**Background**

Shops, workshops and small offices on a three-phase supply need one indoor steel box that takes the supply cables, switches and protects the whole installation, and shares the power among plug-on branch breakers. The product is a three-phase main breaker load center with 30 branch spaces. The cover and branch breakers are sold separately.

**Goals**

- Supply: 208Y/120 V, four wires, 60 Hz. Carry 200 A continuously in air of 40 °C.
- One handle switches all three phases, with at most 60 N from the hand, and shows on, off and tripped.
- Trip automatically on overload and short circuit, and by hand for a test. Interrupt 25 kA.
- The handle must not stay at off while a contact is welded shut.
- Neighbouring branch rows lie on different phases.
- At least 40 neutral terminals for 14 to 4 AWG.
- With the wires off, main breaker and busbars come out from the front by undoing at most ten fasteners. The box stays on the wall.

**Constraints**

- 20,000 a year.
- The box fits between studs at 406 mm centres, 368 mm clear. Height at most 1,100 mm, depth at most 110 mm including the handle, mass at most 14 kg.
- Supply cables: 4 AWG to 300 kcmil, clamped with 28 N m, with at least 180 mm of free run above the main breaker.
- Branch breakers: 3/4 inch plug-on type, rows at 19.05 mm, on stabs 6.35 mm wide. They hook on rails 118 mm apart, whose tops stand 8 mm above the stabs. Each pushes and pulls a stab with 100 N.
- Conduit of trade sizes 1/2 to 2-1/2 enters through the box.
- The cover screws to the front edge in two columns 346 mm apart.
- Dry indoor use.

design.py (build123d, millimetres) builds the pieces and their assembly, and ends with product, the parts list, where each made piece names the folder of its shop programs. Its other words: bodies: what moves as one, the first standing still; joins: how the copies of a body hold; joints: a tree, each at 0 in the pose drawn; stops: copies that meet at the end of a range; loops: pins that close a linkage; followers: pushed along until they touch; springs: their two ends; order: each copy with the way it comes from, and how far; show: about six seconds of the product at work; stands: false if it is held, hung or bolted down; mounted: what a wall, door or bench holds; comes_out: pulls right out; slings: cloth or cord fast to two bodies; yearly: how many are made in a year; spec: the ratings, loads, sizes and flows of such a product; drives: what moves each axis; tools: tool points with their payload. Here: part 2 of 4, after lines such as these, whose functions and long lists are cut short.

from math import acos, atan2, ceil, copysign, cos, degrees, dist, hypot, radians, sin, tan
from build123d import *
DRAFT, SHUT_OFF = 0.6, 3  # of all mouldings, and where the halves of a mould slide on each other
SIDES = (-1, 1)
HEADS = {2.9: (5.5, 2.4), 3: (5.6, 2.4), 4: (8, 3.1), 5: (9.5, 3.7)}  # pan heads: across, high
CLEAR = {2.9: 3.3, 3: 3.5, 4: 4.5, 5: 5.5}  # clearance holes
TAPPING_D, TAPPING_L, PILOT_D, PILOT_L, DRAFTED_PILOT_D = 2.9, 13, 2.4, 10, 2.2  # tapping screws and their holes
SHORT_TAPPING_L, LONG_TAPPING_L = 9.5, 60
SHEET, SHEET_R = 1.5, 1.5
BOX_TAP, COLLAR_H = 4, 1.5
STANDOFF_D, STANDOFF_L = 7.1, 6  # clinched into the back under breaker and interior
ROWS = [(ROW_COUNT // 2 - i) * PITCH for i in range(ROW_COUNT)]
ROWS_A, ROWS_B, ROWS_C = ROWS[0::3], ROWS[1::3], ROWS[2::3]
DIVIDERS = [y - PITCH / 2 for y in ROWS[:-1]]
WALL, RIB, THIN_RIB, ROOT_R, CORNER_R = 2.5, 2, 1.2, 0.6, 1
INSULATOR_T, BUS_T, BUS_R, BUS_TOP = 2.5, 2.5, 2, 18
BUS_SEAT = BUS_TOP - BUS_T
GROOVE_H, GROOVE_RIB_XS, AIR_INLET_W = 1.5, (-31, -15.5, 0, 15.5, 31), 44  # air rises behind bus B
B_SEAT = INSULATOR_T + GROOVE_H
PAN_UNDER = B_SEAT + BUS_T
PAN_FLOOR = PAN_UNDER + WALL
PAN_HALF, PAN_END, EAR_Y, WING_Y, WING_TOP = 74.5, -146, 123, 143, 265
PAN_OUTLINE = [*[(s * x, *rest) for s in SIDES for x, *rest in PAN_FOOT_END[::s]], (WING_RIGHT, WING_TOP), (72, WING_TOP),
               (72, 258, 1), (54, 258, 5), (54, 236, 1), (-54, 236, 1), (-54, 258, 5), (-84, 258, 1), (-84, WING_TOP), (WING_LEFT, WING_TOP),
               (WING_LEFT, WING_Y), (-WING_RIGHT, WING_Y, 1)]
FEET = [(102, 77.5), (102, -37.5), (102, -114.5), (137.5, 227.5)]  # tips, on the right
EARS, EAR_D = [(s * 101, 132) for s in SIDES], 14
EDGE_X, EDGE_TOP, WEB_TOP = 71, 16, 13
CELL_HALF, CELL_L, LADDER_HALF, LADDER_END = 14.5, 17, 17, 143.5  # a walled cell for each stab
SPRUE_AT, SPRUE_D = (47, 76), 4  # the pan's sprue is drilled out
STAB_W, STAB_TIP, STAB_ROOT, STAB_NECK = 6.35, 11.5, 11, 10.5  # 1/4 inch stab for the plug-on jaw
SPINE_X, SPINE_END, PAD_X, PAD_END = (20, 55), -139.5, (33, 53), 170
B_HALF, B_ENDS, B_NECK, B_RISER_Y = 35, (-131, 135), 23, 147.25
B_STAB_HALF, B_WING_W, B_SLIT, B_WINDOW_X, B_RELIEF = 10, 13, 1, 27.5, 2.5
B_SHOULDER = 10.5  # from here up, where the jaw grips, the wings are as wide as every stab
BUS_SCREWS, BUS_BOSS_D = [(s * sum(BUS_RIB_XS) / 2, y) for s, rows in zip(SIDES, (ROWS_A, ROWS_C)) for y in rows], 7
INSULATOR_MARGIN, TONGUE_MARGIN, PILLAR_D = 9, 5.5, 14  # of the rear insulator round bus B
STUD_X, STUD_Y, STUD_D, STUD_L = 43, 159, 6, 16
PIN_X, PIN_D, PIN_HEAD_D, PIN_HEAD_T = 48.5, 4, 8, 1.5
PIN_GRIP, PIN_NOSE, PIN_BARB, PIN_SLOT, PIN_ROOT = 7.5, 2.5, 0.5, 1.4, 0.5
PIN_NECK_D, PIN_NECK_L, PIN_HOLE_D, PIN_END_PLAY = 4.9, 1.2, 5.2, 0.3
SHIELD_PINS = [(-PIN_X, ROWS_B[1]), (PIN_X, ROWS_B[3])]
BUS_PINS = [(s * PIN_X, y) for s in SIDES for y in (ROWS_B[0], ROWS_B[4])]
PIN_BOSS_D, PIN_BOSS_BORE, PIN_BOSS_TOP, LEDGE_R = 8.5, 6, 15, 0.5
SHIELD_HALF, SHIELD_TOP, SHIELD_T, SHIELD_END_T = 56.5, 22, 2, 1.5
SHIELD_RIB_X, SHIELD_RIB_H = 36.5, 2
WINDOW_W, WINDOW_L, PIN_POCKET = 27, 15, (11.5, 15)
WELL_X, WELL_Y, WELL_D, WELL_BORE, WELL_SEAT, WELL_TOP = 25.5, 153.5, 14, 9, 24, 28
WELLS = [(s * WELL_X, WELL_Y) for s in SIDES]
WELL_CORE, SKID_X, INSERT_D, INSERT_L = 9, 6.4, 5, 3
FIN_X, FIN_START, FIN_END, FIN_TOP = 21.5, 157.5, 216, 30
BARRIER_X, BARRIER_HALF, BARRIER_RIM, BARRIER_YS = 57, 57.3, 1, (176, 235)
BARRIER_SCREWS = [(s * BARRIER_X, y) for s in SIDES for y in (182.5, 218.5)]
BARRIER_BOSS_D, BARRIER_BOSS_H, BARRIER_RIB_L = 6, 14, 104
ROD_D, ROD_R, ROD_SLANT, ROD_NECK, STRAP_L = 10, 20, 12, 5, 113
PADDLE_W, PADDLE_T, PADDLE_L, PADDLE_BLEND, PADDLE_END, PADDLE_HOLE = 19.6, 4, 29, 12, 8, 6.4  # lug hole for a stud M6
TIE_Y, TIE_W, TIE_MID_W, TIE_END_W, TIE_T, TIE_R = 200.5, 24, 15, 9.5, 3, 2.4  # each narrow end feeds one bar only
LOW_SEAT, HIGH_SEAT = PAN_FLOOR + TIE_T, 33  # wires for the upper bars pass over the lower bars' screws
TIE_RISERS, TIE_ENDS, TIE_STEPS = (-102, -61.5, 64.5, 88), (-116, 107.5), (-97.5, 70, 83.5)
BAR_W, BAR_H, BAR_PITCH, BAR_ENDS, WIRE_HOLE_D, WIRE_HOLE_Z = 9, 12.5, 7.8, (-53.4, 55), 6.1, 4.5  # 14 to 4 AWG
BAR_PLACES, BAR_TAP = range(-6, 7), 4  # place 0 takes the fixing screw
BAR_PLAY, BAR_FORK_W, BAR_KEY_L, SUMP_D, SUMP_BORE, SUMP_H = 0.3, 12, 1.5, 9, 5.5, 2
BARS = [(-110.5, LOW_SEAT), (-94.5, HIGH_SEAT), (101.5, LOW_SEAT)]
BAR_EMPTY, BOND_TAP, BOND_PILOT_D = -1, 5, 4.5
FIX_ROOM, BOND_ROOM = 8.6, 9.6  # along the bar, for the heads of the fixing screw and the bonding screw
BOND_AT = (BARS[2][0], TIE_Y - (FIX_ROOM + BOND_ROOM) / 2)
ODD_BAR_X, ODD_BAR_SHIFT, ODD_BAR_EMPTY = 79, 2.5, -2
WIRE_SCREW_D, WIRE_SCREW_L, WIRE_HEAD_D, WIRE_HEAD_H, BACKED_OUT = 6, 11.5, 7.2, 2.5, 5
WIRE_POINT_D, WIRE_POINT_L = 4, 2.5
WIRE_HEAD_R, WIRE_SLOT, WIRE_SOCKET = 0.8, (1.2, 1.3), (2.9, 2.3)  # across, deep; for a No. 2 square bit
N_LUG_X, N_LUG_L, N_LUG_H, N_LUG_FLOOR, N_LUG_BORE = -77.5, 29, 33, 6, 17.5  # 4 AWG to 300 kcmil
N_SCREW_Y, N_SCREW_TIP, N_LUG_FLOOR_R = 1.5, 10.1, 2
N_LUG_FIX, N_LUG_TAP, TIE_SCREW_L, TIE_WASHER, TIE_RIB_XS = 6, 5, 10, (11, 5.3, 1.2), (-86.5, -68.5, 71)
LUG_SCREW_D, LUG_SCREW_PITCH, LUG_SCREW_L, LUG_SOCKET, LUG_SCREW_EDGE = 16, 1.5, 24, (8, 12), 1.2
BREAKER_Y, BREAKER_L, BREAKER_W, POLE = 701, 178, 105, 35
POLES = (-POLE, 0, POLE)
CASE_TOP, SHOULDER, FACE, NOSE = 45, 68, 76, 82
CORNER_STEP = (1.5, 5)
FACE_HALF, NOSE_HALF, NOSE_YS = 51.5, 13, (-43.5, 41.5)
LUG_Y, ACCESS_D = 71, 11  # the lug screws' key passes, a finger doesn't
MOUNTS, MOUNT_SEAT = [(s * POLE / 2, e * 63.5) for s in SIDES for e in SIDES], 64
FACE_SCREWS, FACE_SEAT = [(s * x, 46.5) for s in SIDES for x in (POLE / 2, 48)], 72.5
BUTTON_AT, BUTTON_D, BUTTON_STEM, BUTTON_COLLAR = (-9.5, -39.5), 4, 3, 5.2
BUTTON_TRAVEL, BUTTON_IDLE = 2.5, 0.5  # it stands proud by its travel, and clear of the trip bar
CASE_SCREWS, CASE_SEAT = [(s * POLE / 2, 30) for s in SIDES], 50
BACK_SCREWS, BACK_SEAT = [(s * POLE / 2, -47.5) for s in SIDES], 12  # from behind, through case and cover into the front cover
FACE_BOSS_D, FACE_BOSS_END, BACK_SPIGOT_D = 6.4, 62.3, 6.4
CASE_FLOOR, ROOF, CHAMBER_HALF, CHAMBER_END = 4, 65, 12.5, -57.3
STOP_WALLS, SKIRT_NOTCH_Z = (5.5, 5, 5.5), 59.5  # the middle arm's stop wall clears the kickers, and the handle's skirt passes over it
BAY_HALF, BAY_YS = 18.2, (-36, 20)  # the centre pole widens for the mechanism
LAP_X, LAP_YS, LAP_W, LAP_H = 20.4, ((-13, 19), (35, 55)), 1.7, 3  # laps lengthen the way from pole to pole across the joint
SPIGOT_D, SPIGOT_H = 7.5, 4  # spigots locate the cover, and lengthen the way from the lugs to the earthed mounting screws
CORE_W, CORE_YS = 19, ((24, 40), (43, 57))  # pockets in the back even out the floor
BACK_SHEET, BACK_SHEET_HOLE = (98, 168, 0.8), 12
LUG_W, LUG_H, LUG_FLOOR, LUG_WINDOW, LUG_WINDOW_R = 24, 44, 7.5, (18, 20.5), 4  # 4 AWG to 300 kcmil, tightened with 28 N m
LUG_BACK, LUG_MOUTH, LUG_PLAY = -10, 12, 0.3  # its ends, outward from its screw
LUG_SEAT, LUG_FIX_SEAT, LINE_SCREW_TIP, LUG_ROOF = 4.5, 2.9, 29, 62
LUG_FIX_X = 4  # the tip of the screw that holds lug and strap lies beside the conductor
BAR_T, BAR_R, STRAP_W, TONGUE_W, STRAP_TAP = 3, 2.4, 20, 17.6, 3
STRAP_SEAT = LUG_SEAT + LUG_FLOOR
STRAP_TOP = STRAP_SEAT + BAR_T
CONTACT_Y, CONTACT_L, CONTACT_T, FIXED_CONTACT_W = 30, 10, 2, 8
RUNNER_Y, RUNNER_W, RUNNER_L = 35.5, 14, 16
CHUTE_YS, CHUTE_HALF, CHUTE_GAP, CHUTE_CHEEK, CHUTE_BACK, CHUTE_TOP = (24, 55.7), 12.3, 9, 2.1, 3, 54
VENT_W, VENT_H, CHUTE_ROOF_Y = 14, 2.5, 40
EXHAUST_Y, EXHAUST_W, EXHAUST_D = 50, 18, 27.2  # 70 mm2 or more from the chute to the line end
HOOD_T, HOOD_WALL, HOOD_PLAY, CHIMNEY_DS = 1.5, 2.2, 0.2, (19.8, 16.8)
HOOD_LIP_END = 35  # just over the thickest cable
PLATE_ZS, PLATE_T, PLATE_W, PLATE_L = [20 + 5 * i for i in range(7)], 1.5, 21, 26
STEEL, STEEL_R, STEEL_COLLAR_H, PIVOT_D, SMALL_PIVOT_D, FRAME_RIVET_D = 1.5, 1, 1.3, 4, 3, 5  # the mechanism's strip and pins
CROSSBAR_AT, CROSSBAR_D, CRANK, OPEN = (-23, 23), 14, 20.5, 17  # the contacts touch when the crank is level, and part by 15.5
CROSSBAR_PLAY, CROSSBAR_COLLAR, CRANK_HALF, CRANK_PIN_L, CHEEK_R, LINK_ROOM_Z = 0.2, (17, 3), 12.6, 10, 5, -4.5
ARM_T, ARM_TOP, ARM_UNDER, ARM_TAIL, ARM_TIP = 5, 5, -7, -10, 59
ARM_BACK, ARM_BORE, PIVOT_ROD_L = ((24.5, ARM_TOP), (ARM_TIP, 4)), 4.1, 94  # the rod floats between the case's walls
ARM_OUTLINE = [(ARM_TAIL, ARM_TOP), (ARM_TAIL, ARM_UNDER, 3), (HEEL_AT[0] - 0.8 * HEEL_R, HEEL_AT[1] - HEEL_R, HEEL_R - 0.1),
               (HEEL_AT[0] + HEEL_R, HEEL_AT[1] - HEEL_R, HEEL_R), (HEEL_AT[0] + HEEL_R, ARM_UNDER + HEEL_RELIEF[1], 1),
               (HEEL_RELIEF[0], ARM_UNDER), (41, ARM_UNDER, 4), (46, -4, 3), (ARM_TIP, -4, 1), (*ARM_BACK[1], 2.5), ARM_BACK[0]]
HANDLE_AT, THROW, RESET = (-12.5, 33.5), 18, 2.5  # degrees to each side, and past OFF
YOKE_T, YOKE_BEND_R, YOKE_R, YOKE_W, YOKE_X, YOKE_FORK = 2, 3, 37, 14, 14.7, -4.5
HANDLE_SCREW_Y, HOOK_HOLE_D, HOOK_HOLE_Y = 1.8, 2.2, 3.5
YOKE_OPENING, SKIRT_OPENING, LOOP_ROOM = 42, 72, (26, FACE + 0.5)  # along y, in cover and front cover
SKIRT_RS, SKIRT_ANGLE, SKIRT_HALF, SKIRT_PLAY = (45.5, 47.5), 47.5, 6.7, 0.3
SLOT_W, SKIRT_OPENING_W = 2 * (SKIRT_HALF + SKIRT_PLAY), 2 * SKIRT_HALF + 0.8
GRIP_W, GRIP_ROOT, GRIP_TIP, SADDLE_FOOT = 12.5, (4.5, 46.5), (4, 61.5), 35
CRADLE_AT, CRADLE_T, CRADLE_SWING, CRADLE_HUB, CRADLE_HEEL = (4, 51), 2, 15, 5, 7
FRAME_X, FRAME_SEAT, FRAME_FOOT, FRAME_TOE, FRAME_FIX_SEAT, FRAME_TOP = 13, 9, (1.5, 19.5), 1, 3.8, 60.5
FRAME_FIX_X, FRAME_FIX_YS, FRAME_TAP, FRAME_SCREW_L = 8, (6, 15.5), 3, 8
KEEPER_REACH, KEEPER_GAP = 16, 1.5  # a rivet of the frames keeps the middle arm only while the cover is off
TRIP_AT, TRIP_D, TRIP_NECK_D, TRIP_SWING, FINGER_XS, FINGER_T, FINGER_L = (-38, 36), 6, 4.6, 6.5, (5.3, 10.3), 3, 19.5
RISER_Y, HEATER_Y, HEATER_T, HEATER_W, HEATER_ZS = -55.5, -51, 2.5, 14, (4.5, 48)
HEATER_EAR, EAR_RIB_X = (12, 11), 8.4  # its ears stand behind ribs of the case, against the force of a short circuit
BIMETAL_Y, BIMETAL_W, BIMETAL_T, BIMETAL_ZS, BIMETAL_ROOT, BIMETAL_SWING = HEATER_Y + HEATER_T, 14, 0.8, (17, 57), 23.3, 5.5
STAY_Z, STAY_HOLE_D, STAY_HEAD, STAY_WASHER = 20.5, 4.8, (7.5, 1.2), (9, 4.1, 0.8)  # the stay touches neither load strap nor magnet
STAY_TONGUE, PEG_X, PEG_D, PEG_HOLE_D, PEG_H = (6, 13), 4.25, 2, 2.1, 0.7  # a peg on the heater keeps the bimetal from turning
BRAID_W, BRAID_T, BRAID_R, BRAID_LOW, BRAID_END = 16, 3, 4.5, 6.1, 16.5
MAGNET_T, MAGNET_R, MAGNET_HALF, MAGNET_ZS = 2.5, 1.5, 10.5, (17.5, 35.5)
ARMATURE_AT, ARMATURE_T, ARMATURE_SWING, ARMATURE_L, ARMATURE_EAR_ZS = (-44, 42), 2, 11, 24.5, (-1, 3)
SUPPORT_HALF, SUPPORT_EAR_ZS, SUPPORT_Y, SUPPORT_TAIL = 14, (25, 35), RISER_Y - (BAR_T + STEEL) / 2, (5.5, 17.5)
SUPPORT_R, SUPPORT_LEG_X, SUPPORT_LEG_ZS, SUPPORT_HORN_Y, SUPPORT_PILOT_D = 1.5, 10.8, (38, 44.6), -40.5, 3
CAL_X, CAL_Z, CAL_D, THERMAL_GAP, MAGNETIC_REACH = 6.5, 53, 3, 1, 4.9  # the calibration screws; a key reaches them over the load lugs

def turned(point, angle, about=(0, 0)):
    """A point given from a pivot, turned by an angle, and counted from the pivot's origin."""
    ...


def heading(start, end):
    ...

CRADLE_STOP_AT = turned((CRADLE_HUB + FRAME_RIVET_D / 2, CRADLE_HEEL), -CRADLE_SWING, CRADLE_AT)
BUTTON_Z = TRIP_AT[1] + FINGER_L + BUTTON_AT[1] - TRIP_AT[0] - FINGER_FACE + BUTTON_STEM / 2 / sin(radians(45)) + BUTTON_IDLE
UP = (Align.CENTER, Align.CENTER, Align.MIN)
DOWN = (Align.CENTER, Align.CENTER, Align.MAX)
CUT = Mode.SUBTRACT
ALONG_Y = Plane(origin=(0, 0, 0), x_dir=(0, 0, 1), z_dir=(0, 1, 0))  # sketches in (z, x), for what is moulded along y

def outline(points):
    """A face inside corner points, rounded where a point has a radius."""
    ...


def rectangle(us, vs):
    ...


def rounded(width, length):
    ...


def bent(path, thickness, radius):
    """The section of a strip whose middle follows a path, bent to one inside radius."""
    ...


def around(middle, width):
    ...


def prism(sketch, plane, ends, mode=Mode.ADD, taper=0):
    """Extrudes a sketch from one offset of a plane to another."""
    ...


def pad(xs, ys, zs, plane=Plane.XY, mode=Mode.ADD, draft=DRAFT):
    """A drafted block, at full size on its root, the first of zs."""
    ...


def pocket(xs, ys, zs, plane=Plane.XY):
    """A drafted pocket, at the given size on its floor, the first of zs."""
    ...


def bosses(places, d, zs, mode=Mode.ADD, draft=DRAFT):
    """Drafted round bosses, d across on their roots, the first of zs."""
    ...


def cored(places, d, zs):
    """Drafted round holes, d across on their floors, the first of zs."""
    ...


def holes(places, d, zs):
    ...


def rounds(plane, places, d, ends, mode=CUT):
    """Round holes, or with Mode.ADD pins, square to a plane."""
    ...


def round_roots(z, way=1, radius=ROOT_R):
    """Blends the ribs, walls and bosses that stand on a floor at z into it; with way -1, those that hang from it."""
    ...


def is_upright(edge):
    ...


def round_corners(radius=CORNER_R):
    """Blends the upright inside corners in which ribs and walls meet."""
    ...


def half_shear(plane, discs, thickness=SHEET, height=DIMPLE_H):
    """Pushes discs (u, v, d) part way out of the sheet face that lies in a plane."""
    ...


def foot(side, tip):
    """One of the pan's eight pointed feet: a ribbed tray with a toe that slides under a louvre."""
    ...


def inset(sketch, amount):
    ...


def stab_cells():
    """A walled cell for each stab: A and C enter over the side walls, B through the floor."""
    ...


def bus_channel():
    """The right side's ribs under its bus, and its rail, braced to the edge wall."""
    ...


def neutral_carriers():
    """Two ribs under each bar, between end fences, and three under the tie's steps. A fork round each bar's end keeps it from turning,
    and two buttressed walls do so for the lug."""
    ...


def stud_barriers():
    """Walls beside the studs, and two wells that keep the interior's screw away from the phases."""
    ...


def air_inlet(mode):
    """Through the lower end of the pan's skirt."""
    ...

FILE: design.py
def pan_floor():
    """The floor on its skirt and eight feet, with sleeves for the rear insulator's bosses and two skids under each well."""
    feet = [foot(s, tip) for s in SIDES for tip in FEET]
    plan, pins = outline(PAN_OUTLINE), SHIELD_PINS + BUS_PINS
    with BuildPart() as floor:
        prism(plan, Plane.XY, (0, PAN_FLOOR), taper=DRAFT)
        add(feet)
        prism(inset(plan, WALL), Plane.XY, (0, PAN_UNDER), CUT, DRAFT)
        with Locations(*[(x + s * SKID_X, y) for x, y in WELLS for s in SIDES]):
            pad(around(0, RIB), around(0, WELL_D), (PAN_UNDER, 0))
        tips = [(x, TIE_Y) for x, seat in BARS if seat == LOW_SEAT]  # sumps for the tips of the bars' screws
        bosses(tips, SUMP_D, (PAN_UNDER, PAN_UNDER - SUMP_H))
        round_roots(PAN_UNDER, -1)
        cored(tips, SUMP_BORE, (PAN_FLOOR - SUMP_H, PAN_FLOOR))
        air_inlet(CUT)
        bosses(pins, PIN_BOSS_D + 2 * RIB + 0.5, (PAN_FLOOR, BUS_SEAT))
        cored(pins, PIN_BOSS_D + 0.5, (BUS_SEAT, PAN_UNDER))
        bosses(EARS, EAR_D, (PAN_FLOOR, WEB_TOP))
        cored(EARS, EAR_D - 2 * RIB, (PAN_FLOOR, WEB_TOP))
        bosses(BUS_SCREWS, BUS_BOSS_D, (PAN_FLOOR, BUS_SEAT))
        holes([BOND_AT], CLEAR[BOND_TAP], (PAN_UNDER, PAN_FLOOR))
        holes(BARRIER_SCREWS, CLEAR[TAPPING_D], (PAN_UNDER, PAN_FLOOR))
        pocket(around(0, B_NECK + 1), (LADDER_END + 0.7, PAD_END + 0.5), (PAN_UNDER, PAN_FLOOR))  # the neck of bus B comes up through it
        with Locations(*[(0, y) for y in ROWS_B]):
            pocket(around(0, 2 * B_STAB_HALF + 0.8), around(0, B_WING_W + 0.8), (PAN_UNDER, PAN_FLOOR))
    return floor.part


def pan_moulding():
    channel = bus_channel()
    features = [pan_floor(), stab_cells(), channel, channel.mirror(Plane.YZ), neutral_carriers(), stud_barriers()]
    with BuildPart() as pan:
        add(features)
        round_roots(PAN_FLOOR)
        cored(WELLS, WELL_CORE, (WELL_SEAT - INSERT_L, PAN_UNDER))
        cored(BUS_SCREWS, DRAFTED_PILOT_D, (BUS_TOP - SHORT_TAPPING_L - 0.5, BUS_SEAT))  # blind: bus B lies behind them
    return pan.part


def make_base_pan():
    moulding = pan_moulding()
    with BuildPart() as pan:
        add(moulding)
        holes([SPRUE_AT], SPRUE_D, (PAN_UNDER, PAN_FLOOR))
    return pan.part


def make_rear_insulator():
    def tongued(margin, half):
        top, neck = B_ENDS[1] + margin, B_NECK / 2 + min(margin, TONGUE_MARGIN)
        right = [(half, B_ENDS[0] - margin), (half, top), (neck, top), (neck, PAD_END + margin)]
        return outline([(s * x, y, RIB) for s in SIDES for x, y in right[::s]])

    with BuildPart() as tray:
        prism(tongued(INSULATOR_MARGIN, SHIELD_HALF), Plane.XY, (0, INSULATOR_T), taper=DRAFT)
        prism(tongued(ROOT_R + RIB, B_HALF + ROOT_R + RIB), Plane.XY, (INSULATOR_T, PAN_UNDER), taper=DRAFT)
        prism(tongued(ROOT_R, B_HALF + ROOT_R), Plane.XY, (PAN_UNDER, INSULATOR_T), CUT, DRAFT)
        pocket(around(0, AIR_INLET_W), (B_ENDS[0] - 2 * RIB, B_ENDS[0]), (INSULATOR_T, PAN_UNDER))
        with Locations(*[(x, 0) for x in GROOVE_RIB_XS]):  # bus B lies on these ribs; the air between them leaves beside its neck
            pad(around(0, RIB), (B_ENDS[0] + 3, B_ENDS[1] - 8), (INSULATOR_T, B_SEAT))
        for pins, seat in ((BUS_PINS, BUS_TOP), (SHIELD_PINS, BUS_TOP + SHIELD_T)):  # the pins' barbs catch under a ledge
            bosses(pins, PIN_BOSS_D, (INSULATOR_T, PIN_BOSS_TOP))
            ledge = seat - PIN_GRIP + PIN_END_PLAY
            cored(pins, PIN_BOSS_BORE, (ledge, 0))
            round_roots(ledge, -1, LEDGE_R)
            cored(pins, PIN_D + 0.2, (PIN_BOSS_TOP, ledge))
        bosses([(0, STUD_Y)], PILLAR_D, (INSULATOR_T, BUS_SEAT))  # carries the pad of bus B
        cored([(0, STUD_Y)], PILLAR_D - 2 * RIB, (INSULATOR_T, BUS_SEAT))
        round_roots(INSULATOR_T)
    return tray.part


def outer_bus_outline(side, rows):
    """A comb: the spine, five stabs that reach across the middle, and the pad for the stud."""
    inner, outer = SPINE_X
    points = [(inner, SPINE_END), (outer, SPINE_END, 2), (outer, WING_Y), (PAD_X[1], WING_Y + 2), (PAD_X[1], PAD_END, 2),
              (PAD_X[0], PAD_END, 2), (PAD_X[0], WING_Y + 4), (PAD_X[0] - 4, WING_Y), (inner, WING_Y)]
    for y in rows:
        edge = [(inner, STAB_ROOT / 2), (CELL_HALF, STAB_ROOT / 2), (STAB_NECK, STAB_W / 2, 3), (-STAB_TIP, STAB_W / 2, 1.25)]
        points += [(x, y + v, *r) for x, v, *r in edge] + [(x, y - v, *r) for x, v, *r in edge[::-1]]
    return [(side * x, *rest) for x, *rest in points]


def outer_bus(side, rows):
    with BuildPart() as bus:
        extrude(outline(outer_bus_outline(side, rows)), BUS_T)
        holes([p for p in SHIELD_PINS + BUS_PINS if p[0] * side > 0], PIN_HOLE_D, (0, BUS_T))
        holes([p for p in BUS_SCREWS if p[0] * side > 0], CLEAR[TAPPING_D], (0, BUS_T))
        holes([(side * STUD_X, STUD_Y)], STUD_D, (0, BUS_T))
    return bus.part


def make_bus_a():
    return outer_bus(-1, ROWS_A)


def make_bus_c():
    return outer_bus(1, ROWS_C)


def make_bus_b():
    """Lies behind the pan; each stab is two lanced wings, folded up and in until they nearly meet."""
    low, high = BUS_T / 2, BUS_TOP - B_SEAT - BUS_T / 2
    root, riser = B_STAB_HALF - BUS_T - BUS_R, B_STAB_HALF - BUS_T / 2
    with BuildPart() as wing:
        prism(bent([(0, low), (riser, low), (riser, high), (B_SLIT / 2, high)], BUS_T, BUS_R), Plane.XZ, around(0, STAB_W))
        prism(bent([(0, low), (riser, low), (riser, B_SHOULDER - B_SEAT)], BUS_T, BUS_R), Plane.XZ, around(0, B_WING_W))
    with BuildPart() as bus:
        extrude(outline([(s * B_HALF, y, 3) for s in SIDES for y in B_ENDS[::s]]), BUS_T)
        for s in SIDES:
            for y in ROWS_B:
                prism(rectangle((s * root, s * B_WINDOW_X), around(y, B_WING_W + 2 * B_RELIEF)), Plane.XY, (0, BUS_T), CUT)
                add(Pos(0, y) * Rot(0, 0, 90 - 90 * s) * wing.part)
        neck = [(B_ENDS[1], low), (B_RISER_Y, low), (B_RISER_Y, high), (PAD_END, high)]
        prism(bent(neck, BUS_T, BUS_R), Plane.YZ, around(0, B_NECK))
        holes([(0, STUD_Y)], STUD_D, around(high, BUS_T))
    return bus.part


def make_bus_shield():
    """Its ribs stand on the walls of the stabs' cells; those on its face lengthen the way from phase to phase."""
    top = SHIELD_TOP - BUS_TOP
    under, cell_wall = top - SHIELD_T, (CELL_HALF + LADDER_HALF) / 2
    with BuildPart() as window:
        prism(rounded(WINDOW_W, WINDOW_L), Plane.XY, (top, under), taper=DRAFT)
    with BuildPart() as recess:
        prism(rounded(*PIN_POCKET), Plane.XY, (top, SHIELD_T), taper=DRAFT)
        fillet(recess.edges().group_by(Axis.Z)[0], ROOT_R)
    with BuildPart() as shield:
        pad(around(0, 2 * SHIELD_HALF), around(0, 2 * LADDER_END), (0, top))
        pocket(around(0, 2 * (SHIELD_HALF - SHIELD_T)), around(0, 2 * (LADDER_END - SHIELD_END_T)), (under, 0))
        with Locations(*SHIELD_PINS):
            pad(around(0, PIN_POCKET[0] + 2 * SHIELD_T), around(0, PIN_POCKET[1] + 2 * SHIELD_T), (under, 0))
        with Locations((-cell_wall, 0), (cell_wall, 0)):
            pad(around(0, THIN_RIB), around(0, 2 * LADDER_END - 2), (under, 0))
        with Locations(*[(s * x, 0) for s in SIDES for x in (cell_wall, SHIELD_RIB_X)]):
            pad(around(0, THIN_RIB), around(0, 2 * LADDER_END - 2), (top, top + SHIELD_RIB_H))
        with Locations(*[(0, y) for y in DIVIDERS]):
            pad(around(0, 2 * cell_wall), around(0, THIN_RIB), (under, 0))
            pad(around(0, 2 * SHIELD_HALF - 2), around(0, THIN_RIB), (top, top + SHIELD_RIB_H))
        round_corners()
        round_roots(top)
        round_roots(under, -1)
        with Locations(*[(0, y) for y in ROWS]):
            add(window.part, mode=CUT)
        with Locations(*SHIELD_PINS):
            add(recess.part, mode=CUT)
        holes(SHIELD_PINS, PIN_HOLE_D, (0, SHIELD_T))
        cored(BUS_SCREWS, HEADS[TAPPING_D][0] + 1, (HEADS[TAPPING_D][1] + 0.2, under))  # room for the bus screws' heads
    return shield.part


def make_snap_pin():
    """Two barbed legs under a round head."""
    with BuildPart() as pin:
        with BuildSketch(Plane.XZ):
            add(outline([(0, -PIN_GRIP), (PIN_D / 2, -PIN_GRIP), (PIN_D / 2, -PIN_NECK_L - 0.8), (PIN_NECK_D / 2, -PIN_NECK_L),
                         (PIN_NECK_D / 2, 0), (PIN_HEAD_D / 2 - 0.6, 0), (PIN_HEAD_D / 2, 0.2), (PIN_HEAD_D / 2, PIN_HEAD_T, 0.5), (0, PIN_HEAD_T)]))
        revolve(axis=Axis.Z)
        bosses([(0, s * PIN_BARB) for s in SIDES], PIN_D, (-PIN_GRIP, -PIN_GRIP - PIN_NOSE), draft=20)
        with BuildSketch(Plane.YZ):
            with Locations((0, -PIN_ROOT - PIN_GRIP)):
                SlotOverall(2 * PIN_GRIP, PIN_SLOT, rotation=90)
        extrude(amount=PIN_HEAD_D / 2, both=True, mode=CUT)
        bosses([(0, 0)], 2, (PIN_HEAD_T, 0.3), CUT, 5)
    return pin.part


def make_terminal_barrier():
    """Clamps the neutral tie, covers it, and parts the main straps. Its screws' bosses stand on ears, against the outer walls."""
    top, fin = TIE_T + WALL, FIN_TOP - PAN_FLOOR
    ys = (BARRIER_YS[0] + BARRIER_RIM, BARRIER_YS[1] - BARRIER_RIM)
    with BuildSketch() as plate:
        add(rectangle(around(0, 2 * BARRIER_HALF), BARRIER_YS))
        with Locations(*BARRIER_SCREWS):
            Circle(BARRIER_BOSS_D / 2 + BARRIER_RIM)
        fillet(plate.vertices().filter_by(lambda corner: abs(abs(corner.X) - BARRIER_HALF) < 0.01).filter_by_position(Axis.Y, *ys), CORNER_R)
    with BuildPart() as walls:
        for s in SIDES:
            pad(around(s * FIN_X, WALL), (ys[0], FIN_END), (top, fin))
            pad(around(s * (BARRIER_HALF - BARRIER_RIM - WALL / 2), WALL), ys, (top, fin))
        bosses(BARRIER_SCREWS, BARRIER_BOSS_D, (top, BARRIER_BOSS_H))
        fillet(walls.edges().filter_by(GeomType.LINE, reverse=True).filter_by(is_upright), CORNER_R)
    with BuildPart() as barrier:
        prism(plate.sketch, Plane.XY, (TIE_T, top), taper=DRAFT)
        add(walls.part)
        for y in (ys[0] + RIB / 2, *around(TIE_Y, TIE_W + RIB + 2 * ROOT_R), ys[1] - RIB / 2):
            pad(around(0, BARRIER_RIB_L), around(y, RIB), (TIE_T, 0))
        bosses(BARRIER_SCREWS, BARRIER_BOSS_D, (TIE_T, 0))
        round_roots(top)
        round_roots(TIE_T, -1)
        cored(BARRIER_SCREWS, DRAFTED_PILOT_D, (BARRIER_BOSS_H - WALL, 0))
        round_roots(BARRIER_BOSS_H - WALL, -1)
    return barrier.part


TIE_PATH = [(x, seat - TIE_T / 2 - PAN_FLOOR) for x, seat in [
    (TIE_ENDS[0], LOW_SEAT), (TIE_RISERS[0], LOW_SEAT), (TIE_RISERS[0], HIGH_SEAT), (TIE_RISERS[1], HIGH_SEAT), (TIE_RISERS[1], LOW_SEAT),
    (TIE_RISERS[2], LOW_SEAT), (TIE_RISERS[2], HIGH_SEAT), (TIE_RISERS[3], HIGH_SEAT), (TIE_RISERS[3], LOW_SEAT), (TIE_ENDS[1], LOW_SEAT)]]
TIE_TAPS = [*[(x, 0, seat - PAN_FLOOR) for x, seat in BARS], (ODD_BAR_X, ODD_BAR_SHIFT, HIGH_SEAT - PAN_FLOOR)]


def make_neutral_tie():
    depth = (0, HIGH_SEAT)
    with BuildPart() as tie:
        prism(bent(TIE_PATH, TIE_T, TIE_R), Plane.XZ, around(0, TIE_W))
        for s in SIDES:
            prism(rectangle((TIE_ENDS[0], TIE_STEPS[0]), (s * TIE_END_W / 2, s * TIE_W)), Plane.XY, depth, CUT)
            prism(rectangle((TIE_STEPS[2 if s > 0 else 1], TIE_ENDS[1]), (s * TIE_END_W / 2, s * TIE_W)), Plane.XY, depth, CUT)
        prism(rectangle(TIE_STEPS[1:], (TIE_MID_W - TIE_END_W / 2, TIE_W)), Plane.XY, depth, CUT)
        holes([(x, y) for x, y, _ in TIE_TAPS], BAR_TAP, depth)
        holes([(N_LUG_X, s * N_LUG_FIX) for s in SIDES], CLEAR[N_LUG_TAP], depth)
    return tie.part


def bar_place(place, shift, empty):
    rooms = [{0: FIX_ROOM, empty: BOND_ROOM}.get(i, BAR_PITCH) for i in range(min(place, 0), max(place, 0) + 1)]
    return shift + copysign(sum(rooms) - (rooms[0] + rooms[-1]) / 2, place)


def wire_places(shift, empty):
    return [bar_place(i, shift, empty) for i in BAR_PLACES if i not in (0, empty)]


def neutral_bar(shift, empty):
    wires = wire_places(shift, empty)
    with BuildPart() as bar:
        prism(outline([(s * BAR_W / 2, z, 0.5) for s in SIDES for z in (0, BAR_H)[::s]]), Plane.XZ, [-y for y in BAR_ENDS])
        rounds(Plane.YZ, [(y, WIRE_HOLE_Z) for y in wires], WIRE_HOLE_D, around(0, BAR_W))
        holes([(0, y) for y in wires], WIRE_SCREW_D, (WIRE_HOLE_Z, BAR_H))
        holes([(0, shift)], CLEAR[BAR_TAP], (0, BAR_H))
        holes([(0, bar_place(empty, shift, empty))], BOND_TAP, (0, BAR_H))
    return bar.part


def make_neutral_bar():
    return neutral_bar(0, BAR_EMPTY)


def make_inner_neutral_bar():
    return neutral_bar(ODD_BAR_SHIFT, ODD_BAR_EMPTY)


def make_neutral_screw():
    """Takes a flat blade or a square bit."""
    with BuildPart() as screw:
        Cylinder(WIRE_SCREW_D / 2, WIRE_SCREW_L - WIRE_POINT_L, align=DOWN)
        chamfer(screw.edges().sort_by(Axis.Z)[0], (WIRE_SCREW_D - WIRE_POINT_D) / 2)
        Cylinder(WIRE_POINT_D / 2, WIRE_SCREW_L, align=DOWN)
        Cylinder(WIRE_HEAD_D / 2, WIRE_HEAD_H, align=UP)
        fillet(screw.edges().sort_by(Axis.Z)[-1], WIRE_HEAD_R)
        with Locations((0, 0, WIRE_HEAD_H)):
            Box(WIRE_HEAD_D, *WIRE_SLOT, align=DOWN, mode=CUT)
            Box(WIRE_SOCKET[0], *WIRE_SOCKET, align=DOWN, mode=CUT)
    return screw.part


def make_neutral_lug():
    """Its window is arched over a flat floor, which the screw reaches."""
    bore = N_LUG_FLOOR + N_LUG_BORE / 2
    with BuildPart() as lug:
        with BuildSketch(Plane.XZ):
            RectangleRounded(LUG_W, N_LUG_H, 1, align=(Align.CENTER, Align.MIN))
            with Locations((0, bore)):
                Circle(N_LUG_BORE / 2, mode=CUT)
            add(outline([(s * N_LUG_BORE / 2, *rest) for s in SIDES for rest in [(N_LUG_FLOOR, N_LUG_FLOOR_R), (bore,)][::s]]), mode=CUT)
        extrude(amount=N_LUG_L / 2, both=True)
        holes([(0, N_SCREW_Y)], LUG_SCREW_D, (bore, N_LUG_H))
        holes([(0, s * N_LUG_FIX) for s in SIDES], N_LUG_TAP, (0, bore))
    return lug.part


def set_screw(d, length, socket, edge):
    with BuildPart() as screw:
        Cylinder(d / 2, length, align=DOWN)
        chamfer(screw.edges().filter_by(GeomType.CIRCLE), edge)
        with BuildSketch():
            RegularPolygon(socket[0] / 2, 6, major_radius=False)
        extrude(amount=-socket[1], mode=CUT)
    return screw.part


def make_lug_screw():
    return set_screw(LUG_SCREW_D, LUG_SCREW_L, LUG_SOCKET, LUG_SCREW_EDGE)


def main_strap(shift):
    """A copper rod with one end pressed flat; the origin is the middle of its hole."""
    flat = PADDLE_L - PADDLE_END
    start, end = flat + PADDLE_BLEND, STRAP_L - PADDLE_END
    with BuildPart() as strap:
        with BuildSketch(Plane.XZ.offset(PADDLE_END)):
            Rectangle(PADDLE_W, PADDLE_T)
        extrude(amount=-PADDLE_L)
        with BuildSketch(Plane.XZ.offset(-flat)):
            Rectangle(PADDLE_W, PADDLE_T)
        with BuildSketch(Plane.XZ.offset(-start)):
            Circle(ROD_D / 2)
        loft()
        with BuildLine():
            if shift:
                FilletPolyline((0, start), (0, start + ROD_NECK), (shift, start + ROD_NECK + shift / tan(radians(ROD_SLANT))), (shift, end), radius=ROD_R)
            else:
                Line((0, start), (0, end))
        with BuildSketch(Plane.XZ.offset(-start)):
            Circle(ROD_D / 2)
        sweep()
        Hole(PADDLE_HOLE / 2)
    return strap.part


def make_outer_strap():
    return main_strap(STUD_X - POLE)


def make_centre_strap():
    return main_strap(0)


# ---- Main breaker: mouldings

JOURNALS = [(CROSSBAR_AT, CROSSBAR_D + CROSSBAR_PLAY), (TRIP_AT, TRIP_D + 0.3)]
LUGS = [(x, e * LUG_Y) for e in (1, -1) for x in POLES]  # line, then load
LUG_FIXES = [(x + e * LUG_FIX_X, e * LUG_Y) for e in (1, -1) for x in POLES]
LUG_POCKETS = {e: (e * (LUG_Y + LUG_BACK - LUG_PLAY), e * (LUG_Y + LUG_MOUTH + LUG_PLAY)) for e in SIDES}
FRAME_SCREWS = [(s * FRAME_FIX_X, y) for s in SIDES for y in FRAME_FIX_YS]
TRIP_HALF = POLE + CHAMBER_HALF
BACK_STOP = turned((ARMATURE_T / 2, -ARMATURE_L), ARMATURE_SWING, ARMATURE_AT)
HOOD_BACK = LUG_BACK - HOOD_PLAY / 2 - HOOD_WALL
CHUTE_STOP_YS = (CHUTE_YS[0] - 3, CHUTE_YS[0] - 0.2)
OPEN_BACK = [turned(point, OPEN, CROSSBAR_AT) for point in ARM_BACK]
STOP_WALL_YS = [(CHUTE_STOP_YS[1] - wall, CHUTE_STOP_YS[1]) for wall in STOP_WALLS]
KEEPER_AT = turned((KEEPER_REACH, FRAME_RIVET_D / 2 + KEEPER_GAP), heading(*OPEN_BACK), OPEN_BACK[0])
FRAME_RIVETS = [CRADLE_STOP_AT, CRADLE_AT, KEEPER_AT]


def breaker_plan():
    x, y, (dx, dy) = BREAKER_W / 2, BREAKER_L / 2, CORNER_STEP
    corner = [(x, y - dy), (x - dx, y - dy), (x - dx, y)]
    end = corner + [(-u, v) for u, v in corner[::-1]]
    return outline(end + [(-u, -v) for u, v in end])


def chute_stops(zs):
    """Ribs that keep each arc chute against the end of its chamber."""
    with Locations(*[(x + s * (CHAMBER_HALF - 1), 0) for x in POLES for s in SIDES]):
        pad(around(0, 4.5), CHUTE_STOP_YS, zs)


def mouths(mode):
    """Where the conductors enter the lugs."""
    with Locations(*[(x, 0) for x in POLES]):
        for e in SIDES:
            pad(around(0, LUG_WINDOW[0] + 0.5), (e * LUG_Y, e * BREAKER_L / 2), (STRAP_SEAT, CASE_TOP), mode=mode, draft=-SHUT_OFF)


def arm_stops():
    """A wall across each pole, rooted in both of its sides, stops the arm at OFF and when it is blown open."""
    for x, (start, end) in zip(POLES, STOP_WALL_YS):
        ys = (start + 0.3, end - 0.3)
        face = [(y, OPEN_BACK[0][1] + (y - OPEN_BACK[0][0]) * tan(radians(heading(*OPEN_BACK)))) for y in ys]
        pad(around(x, 2 * (CHAMBER_HALF if x else BAY_HALF) + 2), (start, end), (ROOF, CASE_TOP))
        prism(outline([*[(y, CASE_TOP) for y in ys[::-1]], *face]), Plane.YZ, around(x, 2 * ARM_T))


def skirt_notch(mode):
    """Where the handle's skirt passes through the middle stop wall."""
    pad(around(0, SKIRT_OPENING_W), (STOP_WALL_YS[1][0] - 1, STOP_WALL_YS[1][1] + 1), (SKIRT_NOTCH_Z, SHOULDER), mode=mode, draft=-SHUT_OFF)

def make_breaker_case():
    chamber, poles = around(0, 2 * CHAMBER_HALF), [(x, 0) for x in POLES]
    with BuildPart() as case:
        prism(breaker_plan(), Plane.XY, (CASE_TOP, 0), taper=DRAFT)
        pocket(around(0, 2 * BAY_HALF), BAY_YS, (CASE_FLOOR, CASE_TOP))
        with Locations(*poles):
            pocket(chamber, (CHAMBER_END, BAY_YS[1]), (CASE_FLOOR, CASE_TOP))
            pocket(chamber, (BAY_YS[1] - 1, CHUTE_YS[1] + 0.2), (STRAP_SEAT, CASE_TOP))
            for e in SIDES:  # lug pockets and the slots of their straps
                pocket(around(0, LUG_W + 0.5), LUG_POCKETS[e], (LUG_SEAT, CASE_TOP))
                pocket(around(0, STRAP_W + 0.5), (e * (CHUTE_YS[1] - 1), e * LUG_Y), (STRAP_SEAT, CASE_TOP))
            pocket(around(0, LUG_W + 0.3), (LUG_Y + HOOD_BACK, LUG_Y), (STRAP_SEAT, CASE_TOP))
            pocket(around(0, 2 * SUPPORT_HALF + 0.8), around(SUPPORT_Y, STEEL + 0.3), (SUPPORT_EAR_ZS[0] - 0.5, CASE_TOP))
        mouths(CUT)
        chute_stops((STRAP_SEAT, CASE_TOP))
        stop = BACK_STOP[0] - (BACK_STOP[1] - CASE_FLOOR) * tan(radians(DRAFT))
        with Locations(*poles):  # ribs brace the heaters' ears, and stop the open armatures
            for y, top in ((BIMETAL_Y + 0.2, HEATER_EAR[1]), (stop, BACK_STOP[1] + RIB)):
                for s in SIDES:
                    pad((s * EAR_RIB_X, s * (CHAMBER_HALF + 1)), (y, min(y + CASE_FLOOR, BAY_YS[0] - 0.5)), (CASE_FLOOR, top))
        pad(around(0, 2 * BAY_HALF + 2), (FRAME_FOOT[0] - 0.2, BAY_YS[1] + 1), (CASE_FLOOR, FRAME_SEAT))
        for (y, z), d in JOURNALS:  # the two bars drop into the walls between the poles
            rounds(Plane.YZ, [(y, z)], d, around(0, 2 * POLE))
            pocket(around(0, 2 * POLE), around(y, d), (z, CASE_TOP))
        for ys in LAP_YS:
            for s in SIDES:
                pocket((s * (LAP_X - 0.2), s * POLE), (ys[0] - 0.3, ys[1] + 0.3), (CASE_TOP - LAP_H - 0.3, CASE_TOP))
        for ys in CORE_YS:
            with Locations(*poles):
                pocket(around(0, CORE_W), ys, (STRAP_SEAT - CASE_FLOOR, 0))
        pocket(around(0, BACK_SHEET[0] + 0.6), around(0, BACK_SHEET[1] + 0.6), (BACK_SHEET[2], 0))
        bosses(MOUNTS, BACK_SHEET_HOLE - 0.6, (BACK_SHEET[2], 0))
        cored(MOUNTS, STANDOFF_D + 0.9, (STANDOFF_L - SHEET + 0.5, 0))
        bosses(MOUNTS, SPIGOT_D, (CASE_TOP, CASE_TOP + SPIGOT_H))
        for end in (0, CASE_TOP + SPIGOT_H):
            cored(MOUNTS, CLEAR[BOX_TAP], (CASE_TOP / 2, end))
        for places, d, seat in ((LUG_FIXES, STRAP_TAP, LUG_FIX_SEAT), (FRAME_SCREWS, FRAME_TAP, FRAME_FIX_SEAT)):
            cored(places, HEADS[d][0] + 0.8, (seat, 0))
            holes(places, CLEAR[d], (seat, FRAME_SEAT))
        holes(CASE_SCREWS, PILOT_D, (CASE_TOP - PILOT_L, CASE_TOP))
        bosses(BACK_SCREWS, BACK_SPIGOT_D, (CASE_TOP, CASE_TOP + SPIGOT_H))
        cored(BACK_SCREWS, HEADS[TAPPING_D][0] + 0.6, (BACK_SEAT, 0))
        for end in (BACK_SEAT, CASE_TOP + SPIGOT_H):
            cored(BACK_SCREWS, CLEAR[TAPPING_D], (CASE_TOP / 2, end))
    return case.part


def make_breaker_cover():
    chamber, poles = around(0, 2 * CHAMBER_HALF), [(x, 0) for x in POLES]
    with BuildPart() as cover:
        prism(breaker_plan(), Plane.XY, (CASE_TOP, SHOULDER), taper=DRAFT)
        chamfer(cover.edges().group_by(Axis.Z)[-1], 0.5)
        pocket(around(0, 2 * BAY_HALF), BAY_YS, (ROOF, CASE_TOP))
        with Locations(*poles):
            pocket(chamber, (CHAMBER_END, CHUTE_ROOF_Y), (ROOF, CASE_TOP))
            pocket(chamber, (CHUTE_YS[0], CHUTE_YS[1] + 0.2), (CHUTE_TOP + 0.2, CASE_TOP))
            pocket(around(0, EXHAUST_W), (EXHAUST_Y, BREAKER_L / 2), (LUG_ROOF, CASE_TOP))  # gas leaves over the lug's hood
            for ys in (LUG_POCKETS[-1], (LUG_Y + HOOD_BACK - HOOD_PLAY / 2, LUG_POCKETS[1][1])):
                pocket(around(0, LUG_W + 0.3), ys, (LUG_ROOF, CASE_TOP))
        cored(LUGS[:3], EXHAUST_D, (LUG_ROOF, CASE_TOP))
        chute_stops((ROOF, CASE_TOP))
        arm_stops()
        for s in SIDES:
            for ys in LAP_YS:
                pad((s * LAP_X, s * (LAP_X + LAP_W)), ys, (CASE_TOP, CASE_TOP - LAP_H))
        with Locations(*poles):  # ribs keep the armatures' ears in their notches; they reach well past the ears both ways
            for s in SIDES:
                pad((s * SUPPORT_LEG_X, s * (CHAMBER_HALF + 1)), around(ARMATURE_AT[0], 6), (ROOF, ARMATURE_AT[1] + ARMATURE_EAR_ZS[1] + 0.5))
        pocket(around(0, 2 * BAY_HALF - 1), around(HANDLE_AT[0], YOKE_OPENING), (SHOULDER, ROOF))  # openings for yoke, handle and button
        pocket(around(0, SKIRT_OPENING_W), around(HANDLE_AT[0], SKIRT_OPENING), (SHOULDER, ROOF))
        skirt_notch(CUT)
        pocket((BUTTON_AT[0] - BUTTON_STEM / 2 - 0.2, 0), around(BUTTON_AT[1], BUTTON_STEM + 0.3), (SHOULDER, ROOF))  # guides its stem
        for (y, z), d in JOURNALS:  # tongues close the bearings
            for s in SIDES:
                pad((s * (BAY_HALF + 0.4), s * (POLE - CHAMBER_HALF - 0.4)), around(y, d - 0.2), (CASE_TOP, z + 0.3 * d))
            rounds(Plane.YZ, [(y, z)], d, around(0, 2 * POLE))
        cored(LUGS, ACCESS_D, (LUG_ROOF, SHOULDER))
        cored(MOUNTS, HEADS[BOX_TAP][0] + 0.8, (MOUNT_SEAT, SHOULDER))
        cored(MOUNTS, CLEAR[BOX_TAP], (MOUNT_SEAT, CASE_TOP))
        cored(MOUNTS, SPIGOT_D + 0.3, (CASE_TOP + SPIGOT_H + 0.3, CASE_TOP))
        cored(CASE_SCREWS, HEADS[TAPPING_D][0] + 0.6, (CASE_SEAT, SHOULDER))
        cored(CASE_SCREWS, CLEAR[TAPPING_D], (CASE_SEAT, CASE_TOP))
        holes(FACE_SCREWS, PILOT_D, (SHOULDER - PILOT_L, SHOULDER))
        cored(BACK_SCREWS, FACE_BOSS_D + 0.1, (LUG_ROOF, SHOULDER))
        cored(BACK_SCREWS, CLEAR[TAPPING_D], (LUG_ROOF, CASE_TOP))
        cored(BACK_SCREWS, BACK_SPIGOT_D + 0.3, (CASE_TOP + SPIGOT_H + 0.3, CASE_TOP))
    return cover.part


def skirt_room():
    """What the front cover leaves free for the handle's skirt and the springs' loops."""
    radius = SKIRT_RS[1] + SKIRT_PLAY
    with BuildPart() as room:
        pad(around(0, SLOT_W), around(HANDLE_AT[0], 2 * radius), (NOSE, FACE - WALL), draft=-DRAFT)
        rounds(Plane.YZ, [HANDLE_AT], 2 * radius, around(0, 2 * SLOT_W), Mode.INTERSECT)
        pad(around(0, 2 * (NOSE_HALF - WALL)), around(HANDLE_AT[0], LOOP_ROOM[0]), (FACE - WALL, LOOP_ROOM[1]))
    return room.part


def make_front_cover():
    under, room = FACE - WALL, skirt_room()
    off, on = [[turned((-way * u, v), angle, HANDLE_AT) for u, v in (GRIP_ROOT, GRIP_TIP)] for way, angle in ((1, THROW + RESET), (-1, -THROW))]
    lip = off[0][0] + (NOSE - off[0][1]) / tan(radians(heading(*off)))
    with BuildPart() as slot:  # its ends stop the handle
        pad(around(0, SLOT_W), (lip, NOSE_YS[1]), (NOSE, under))
        prism(outline([(NOSE_YS[0], under), (on[0][0], under), *on, (NOSE_YS[0], on[1][1])]), Plane.YZ, around(0, 2 * SLOT_W), Mode.INTERSECT)
    with BuildPart() as cover:
        pad(around(0, BREAKER_W - 0.5), around(0, 2 * FACE_HALF), (SHOULDER, FACE))
        fillet(cover.edges().group_by(Axis.Z)[-1], 0.8)
        pad(around(0, 2 * NOSE_HALF), NOSE_YS, (FACE, NOSE))
        fillet(cover.edges().group_by(Axis.Z)[-1], 0.8)
        pocket(around(0, BREAKER_W - 3 * WALL), (WALL - FACE_HALF, NOSE_YS[1]), (under, SHOULDER))
        pocket(around(0, 2 * (NOSE_HALF - WALL)), (BAY_YS[1] - 3, NOSE_YS[1] - WALL), (NOSE - WALL, under))
        add(room, mode=CUT)
        add(slot.part, mode=CUT)
        cored([BUTTON_AT], BUTTON_D + 0.25, (NOSE, under))
        cored(FACE_SCREWS, HEADS[TAPPING_D][0] + 0.6, (FACE_SEAT, FACE))
        cored(FACE_SCREWS, CLEAR[TAPPING_D], (FACE_SEAT, SHOULDER))
        bosses(BACK_SCREWS, FACE_BOSS_D, (under, FACE_BOSS_END))
        cored(BACK_SCREWS, DRAFTED_PILOT_D, (BACK_SEAT + LONG_TAPPING_L + 1, FACE_BOSS_END))
    return cover.part


def make_back_sheet():
    with BuildPart() as sheet:
        with BuildSketch():
            RectangleRounded(*BACK_SHEET[:2], 3)
            with Locations(*MOUNTS):
                Circle(BACK_SHEET_HOLE / 2, mode=CUT)
        extrude(amount=BACK_SHEET[2])
    return sheet.part


def make_lug_hood():
    """From the line lug's screw. Its wall, roof and chimney keep the arc's gas off lug, screw and cable, and out of the breaker's face.
    Its lip, before the lug's mouth, keeps fingers off live metal."""
    seat = LUG_SEAT + LUG_H
    with BuildSketch() as roof:
        add(rectangle(around(0, LUG_W), (HOOD_BACK, LUG_MOUTH)))
        add(rectangle(around(0, EXHAUST_W - HOOD_PLAY), (0, BREAKER_L / 2 - LUG_Y - HOOD_PLAY)))
        Circle((EXHAUST_D - HOOD_PLAY) / 2)
        add(rectangle(around(0, LUG_W), (-EXHAUST_D, HOOD_BACK)), mode=CUT)
    with BuildPart() as hood:
        prism(roof.sketch, Plane.XY, (seat, seat + HOOD_T))
        pad(around(0, LUG_W), (HOOD_BACK, HOOD_BACK + HOOD_WALL), (seat, STRAP_TOP + HOOD_PLAY))
        lip = LUG_MOUTH + 2 * LUG_PLAY
        pad(around(0, EXHAUST_W - HOOD_PLAY), (lip, lip + HOOD_WALL), (seat, HOOD_LIP_END))
        bosses([(0, 0)], CHIMNEY_DS[0], (seat + HOOD_T, LUG_ROOF - HOOD_PLAY))
        round_roots(seat + HOOD_T)
        cored([(0, 0)], CHIMNEY_DS[1], (LUG_ROOF, seat))
    return hood.part


def make_handle():
    """About its pivot; the skirt shuts the slot in every position."""
    inner, outer = SKIRT_RS
    seat = YOKE_R + YOKE_T
    with BuildPart() as handle:
        with BuildSketch(Plane.YZ):
            Circle(outer)
            Circle(inner, mode=CUT)
            add(outline([(0, 0), *[turned((0, 2 * outer), s * SKIRT_ANGLE) for s in SIDES]]), mode=Mode.INTERSECT)
        extrude(amount=SKIRT_HALF, both=True)
        pad(around(0, GRIP_W), around(0, YOKE_W + 2 * WALL), (inner, SADDLE_FOOT))  # a saddle over the yoke, slotted for the cradle
        pocket(around(0, SLOT_W), around(0, YOKE_W + 0.2), (seat, SADDLE_FOOT))
        pocket(around(0, CRADLE_T + 1.2), (-YOKE_W / 2 - 0.1, -YOKE_W / 2 - WALL - 0.5), (inner - 0.6, SADDLE_FOOT))
        grip = [GRIP_ROOT, (*GRIP_TIP, 1.5)]
        prism(outline(grip + [(-u, *rest) for u, *rest in grip[::-1]]), Plane.YZ, around(0, GRIP_W))
        for s in SIDES:  # draft on the grip's sides
            pocket((s * GRIP_W / 2, s * GRIP_W), around(0, YOKE_W), (outer, GRIP_TIP[1]))
        cored([(0, HANDLE_SCREW_Y)], DRAFTED_PILOT_D, (YOKE_R + SHORT_TAPPING_L + 0.6, seat))
    return handle.part


def make_trip_button():
    """From the centre of its round tip."""
    collar = (SHOULDER + BUTTON_TRAVEL - BUTTON_Z, FACE - WALL - BUTTON_Z)
    with BuildPart() as button:
        with BuildSketch(Plane.XZ):
            add(outline([(0, -BUTTON_STEM / 2), (BUTTON_STEM / 2, -BUTTON_STEM / 2, BUTTON_STEM / 2 - 0.05), (BUTTON_STEM / 2, collar[0]),
                         *[(BUTTON_COLLAR / 2, z) for z in collar], (BUTTON_D / 2, collar[1]),
                         (BUTTON_D / 2, NOSE + BUTTON_TRAVEL - BUTTON_Z, 0.5), (0, NOSE + BUTTON_TRAVEL - BUTTON_Z)]))
        revolve(axis=Axis.Z)
    return button.part


# ---- Main breaker: the path of current and the trip units

def make_breaker_lug():
    with BuildPart() as lug:
        with BuildSketch(Plane.XZ.offset(-LUG_MOUTH)):
            RectangleRounded(LUG_W, LUG_H, 1, align=(Align.CENTER, Align.MIN))
            with Locations((0, LUG_FLOOR)):
                Rectangle(*LUG_WINDOW, align=(Align.CENTER, Align.MIN), mode=CUT)
            fillet(vertices().filter_by_position(Axis.Y, LUG_H / 2, LUG_FLOOR + LUG_WINDOW[1]), LUG_WINDOW_R)
        extrude(amount=LUG_MOUTH - LUG_BACK)
        holes([(0, 0)], LUG_SCREW_D, (LUG_H / 2, LUG_H))
        holes([(LUG_FIX_X, 0)], CLEAR[STRAP_TAP], (0, LUG_FLOOR))
    return lug.part


LINE_STRAP_OUTLINE = [(s * w / 2, y, BAR_T / 2) for s in SIDES for w, y in
                      [(STRAP_W, CHUTE_YS[0] - LUG_Y), (STRAP_W, LUG_BACK - 3), (TONGUE_W, LUG_BACK - 1), (TONGUE_W, LUG_MOUTH)][::s]]
RUNNER_OUTLINE = [(s * w / 2, y, 1) for s in SIDES for w, y in [(FIXED_CONTACT_W, 0), (RUNNER_W, RUNNER_L / 3), (RUNNER_W, RUNNER_L)][::s]]


def make_line_strap():
    with BuildPart() as strap:
        extrude(outline(LINE_STRAP_OUTLINE), BAR_T)
        holes([(LUG_FIX_X, 0)], STRAP_TAP, (0, BAR_T))
    return strap.part


def make_fixed_contact():
    with BuildPart() as contact:
        Box(FIXED_CONTACT_W, CONTACT_L, CONTACT_T, align=UP)
        chamfer(contact.edges().group_by(Axis.Z)[-1], 0.3)
    return contact.part


def make_arc_runner():
    """Takes the arc's foot off the fixed contact and leads it under the plates."""
    with BuildPart() as runner:
        extrude(outline(RUNNER_OUTLINE), PLATE_T)
    return runner.part


def make_moving_contact():
    with BuildPart() as contact:
        Box(ARM_T, CONTACT_L, CONTACT_T, align=UP)
        chamfer(contact.edges().group_by(Axis.Z)[0], 0.3)
    return contact.part


def make_contact_arm():
    """Turns on the crossbar's own axis, so that it can fly open without it. The spring presses on its heel."""
    with BuildPart() as arm:
        prism(outline(ARM_OUTLINE), Plane.YZ, around(0, ARM_T))
        rounds(Plane.YZ, [(0, 0)], ARM_BORE, around(0, ARM_T))
    return arm.part


def make_braid():
    """Hangs in a wide loop from the arm's tail to the foot of the heater, clear of crossbar and armature."""
    tail = [turned((ARM_TAIL - BRAID_T / 2, z), OPEN, CROSSBAR_AT) for z in (ARM_TOP, -2)]
    rise = BIMETAL_Y + BRAID_T / 2
    with BuildPart() as braid:
        path = [*tail, (tail[1][0], BRAID_LOW), (rise, BRAID_LOW), (rise, BRAID_END)]
        prism(bent(path, BRAID_T, BRAID_R), Plane.YZ, around(0, BRAID_W))
    return braid.part


HEATER_OUTLINE = [(s * x, z, 1.25) for s in SIDES for x, z in
                  [(HEATER_EAR[0], HEATER_ZS[0]), HEATER_EAR, (HEATER_W / 2, BIMETAL_ZS[0]), (HEATER_W / 2, HEATER_ZS[1])][::s]]


def make_heater():
    """Carries the pole's current through the magnet. It gives the bimetal 2.3 W at 200 A, and half a cycle of 25 kA warms it by 100 K.
    The load strap then repels it with 28 N/mm; held by its ears, the stay and its top, it bears that with under 100 MPa."""
    with BuildPart() as heater:
        prism(outline(HEATER_OUTLINE), Plane.XZ, (0, -HEATER_T))
        rounds(ALONG_Y, [(STAY_Z, 0)], SMALL_PIVOT_D, (0, HEATER_T))
        half_shear(ALONG_Y.offset(HEATER_T), [(STAY_Z, PEG_X, PEG_D)], HEATER_T, PEG_H)
    return heater.part


BIMETAL_OUTLINE = [(x, z, 1) for x, z in [
    *[(s * BIMETAL_W / 2, BIMETAL_ZS[0]) for s in SIDES], (BIMETAL_W / 2, CAL_Z - 7), (MAGNET_HALF, CAL_Z - 3.5), (MAGNET_HALF, BIMETAL_ZS[1]),
    (-2, BIMETAL_ZS[1]), (-2, ARMATURE_AT[1]), (-BIMETAL_W / 2, ARMATURE_AT[1] - 4)]]
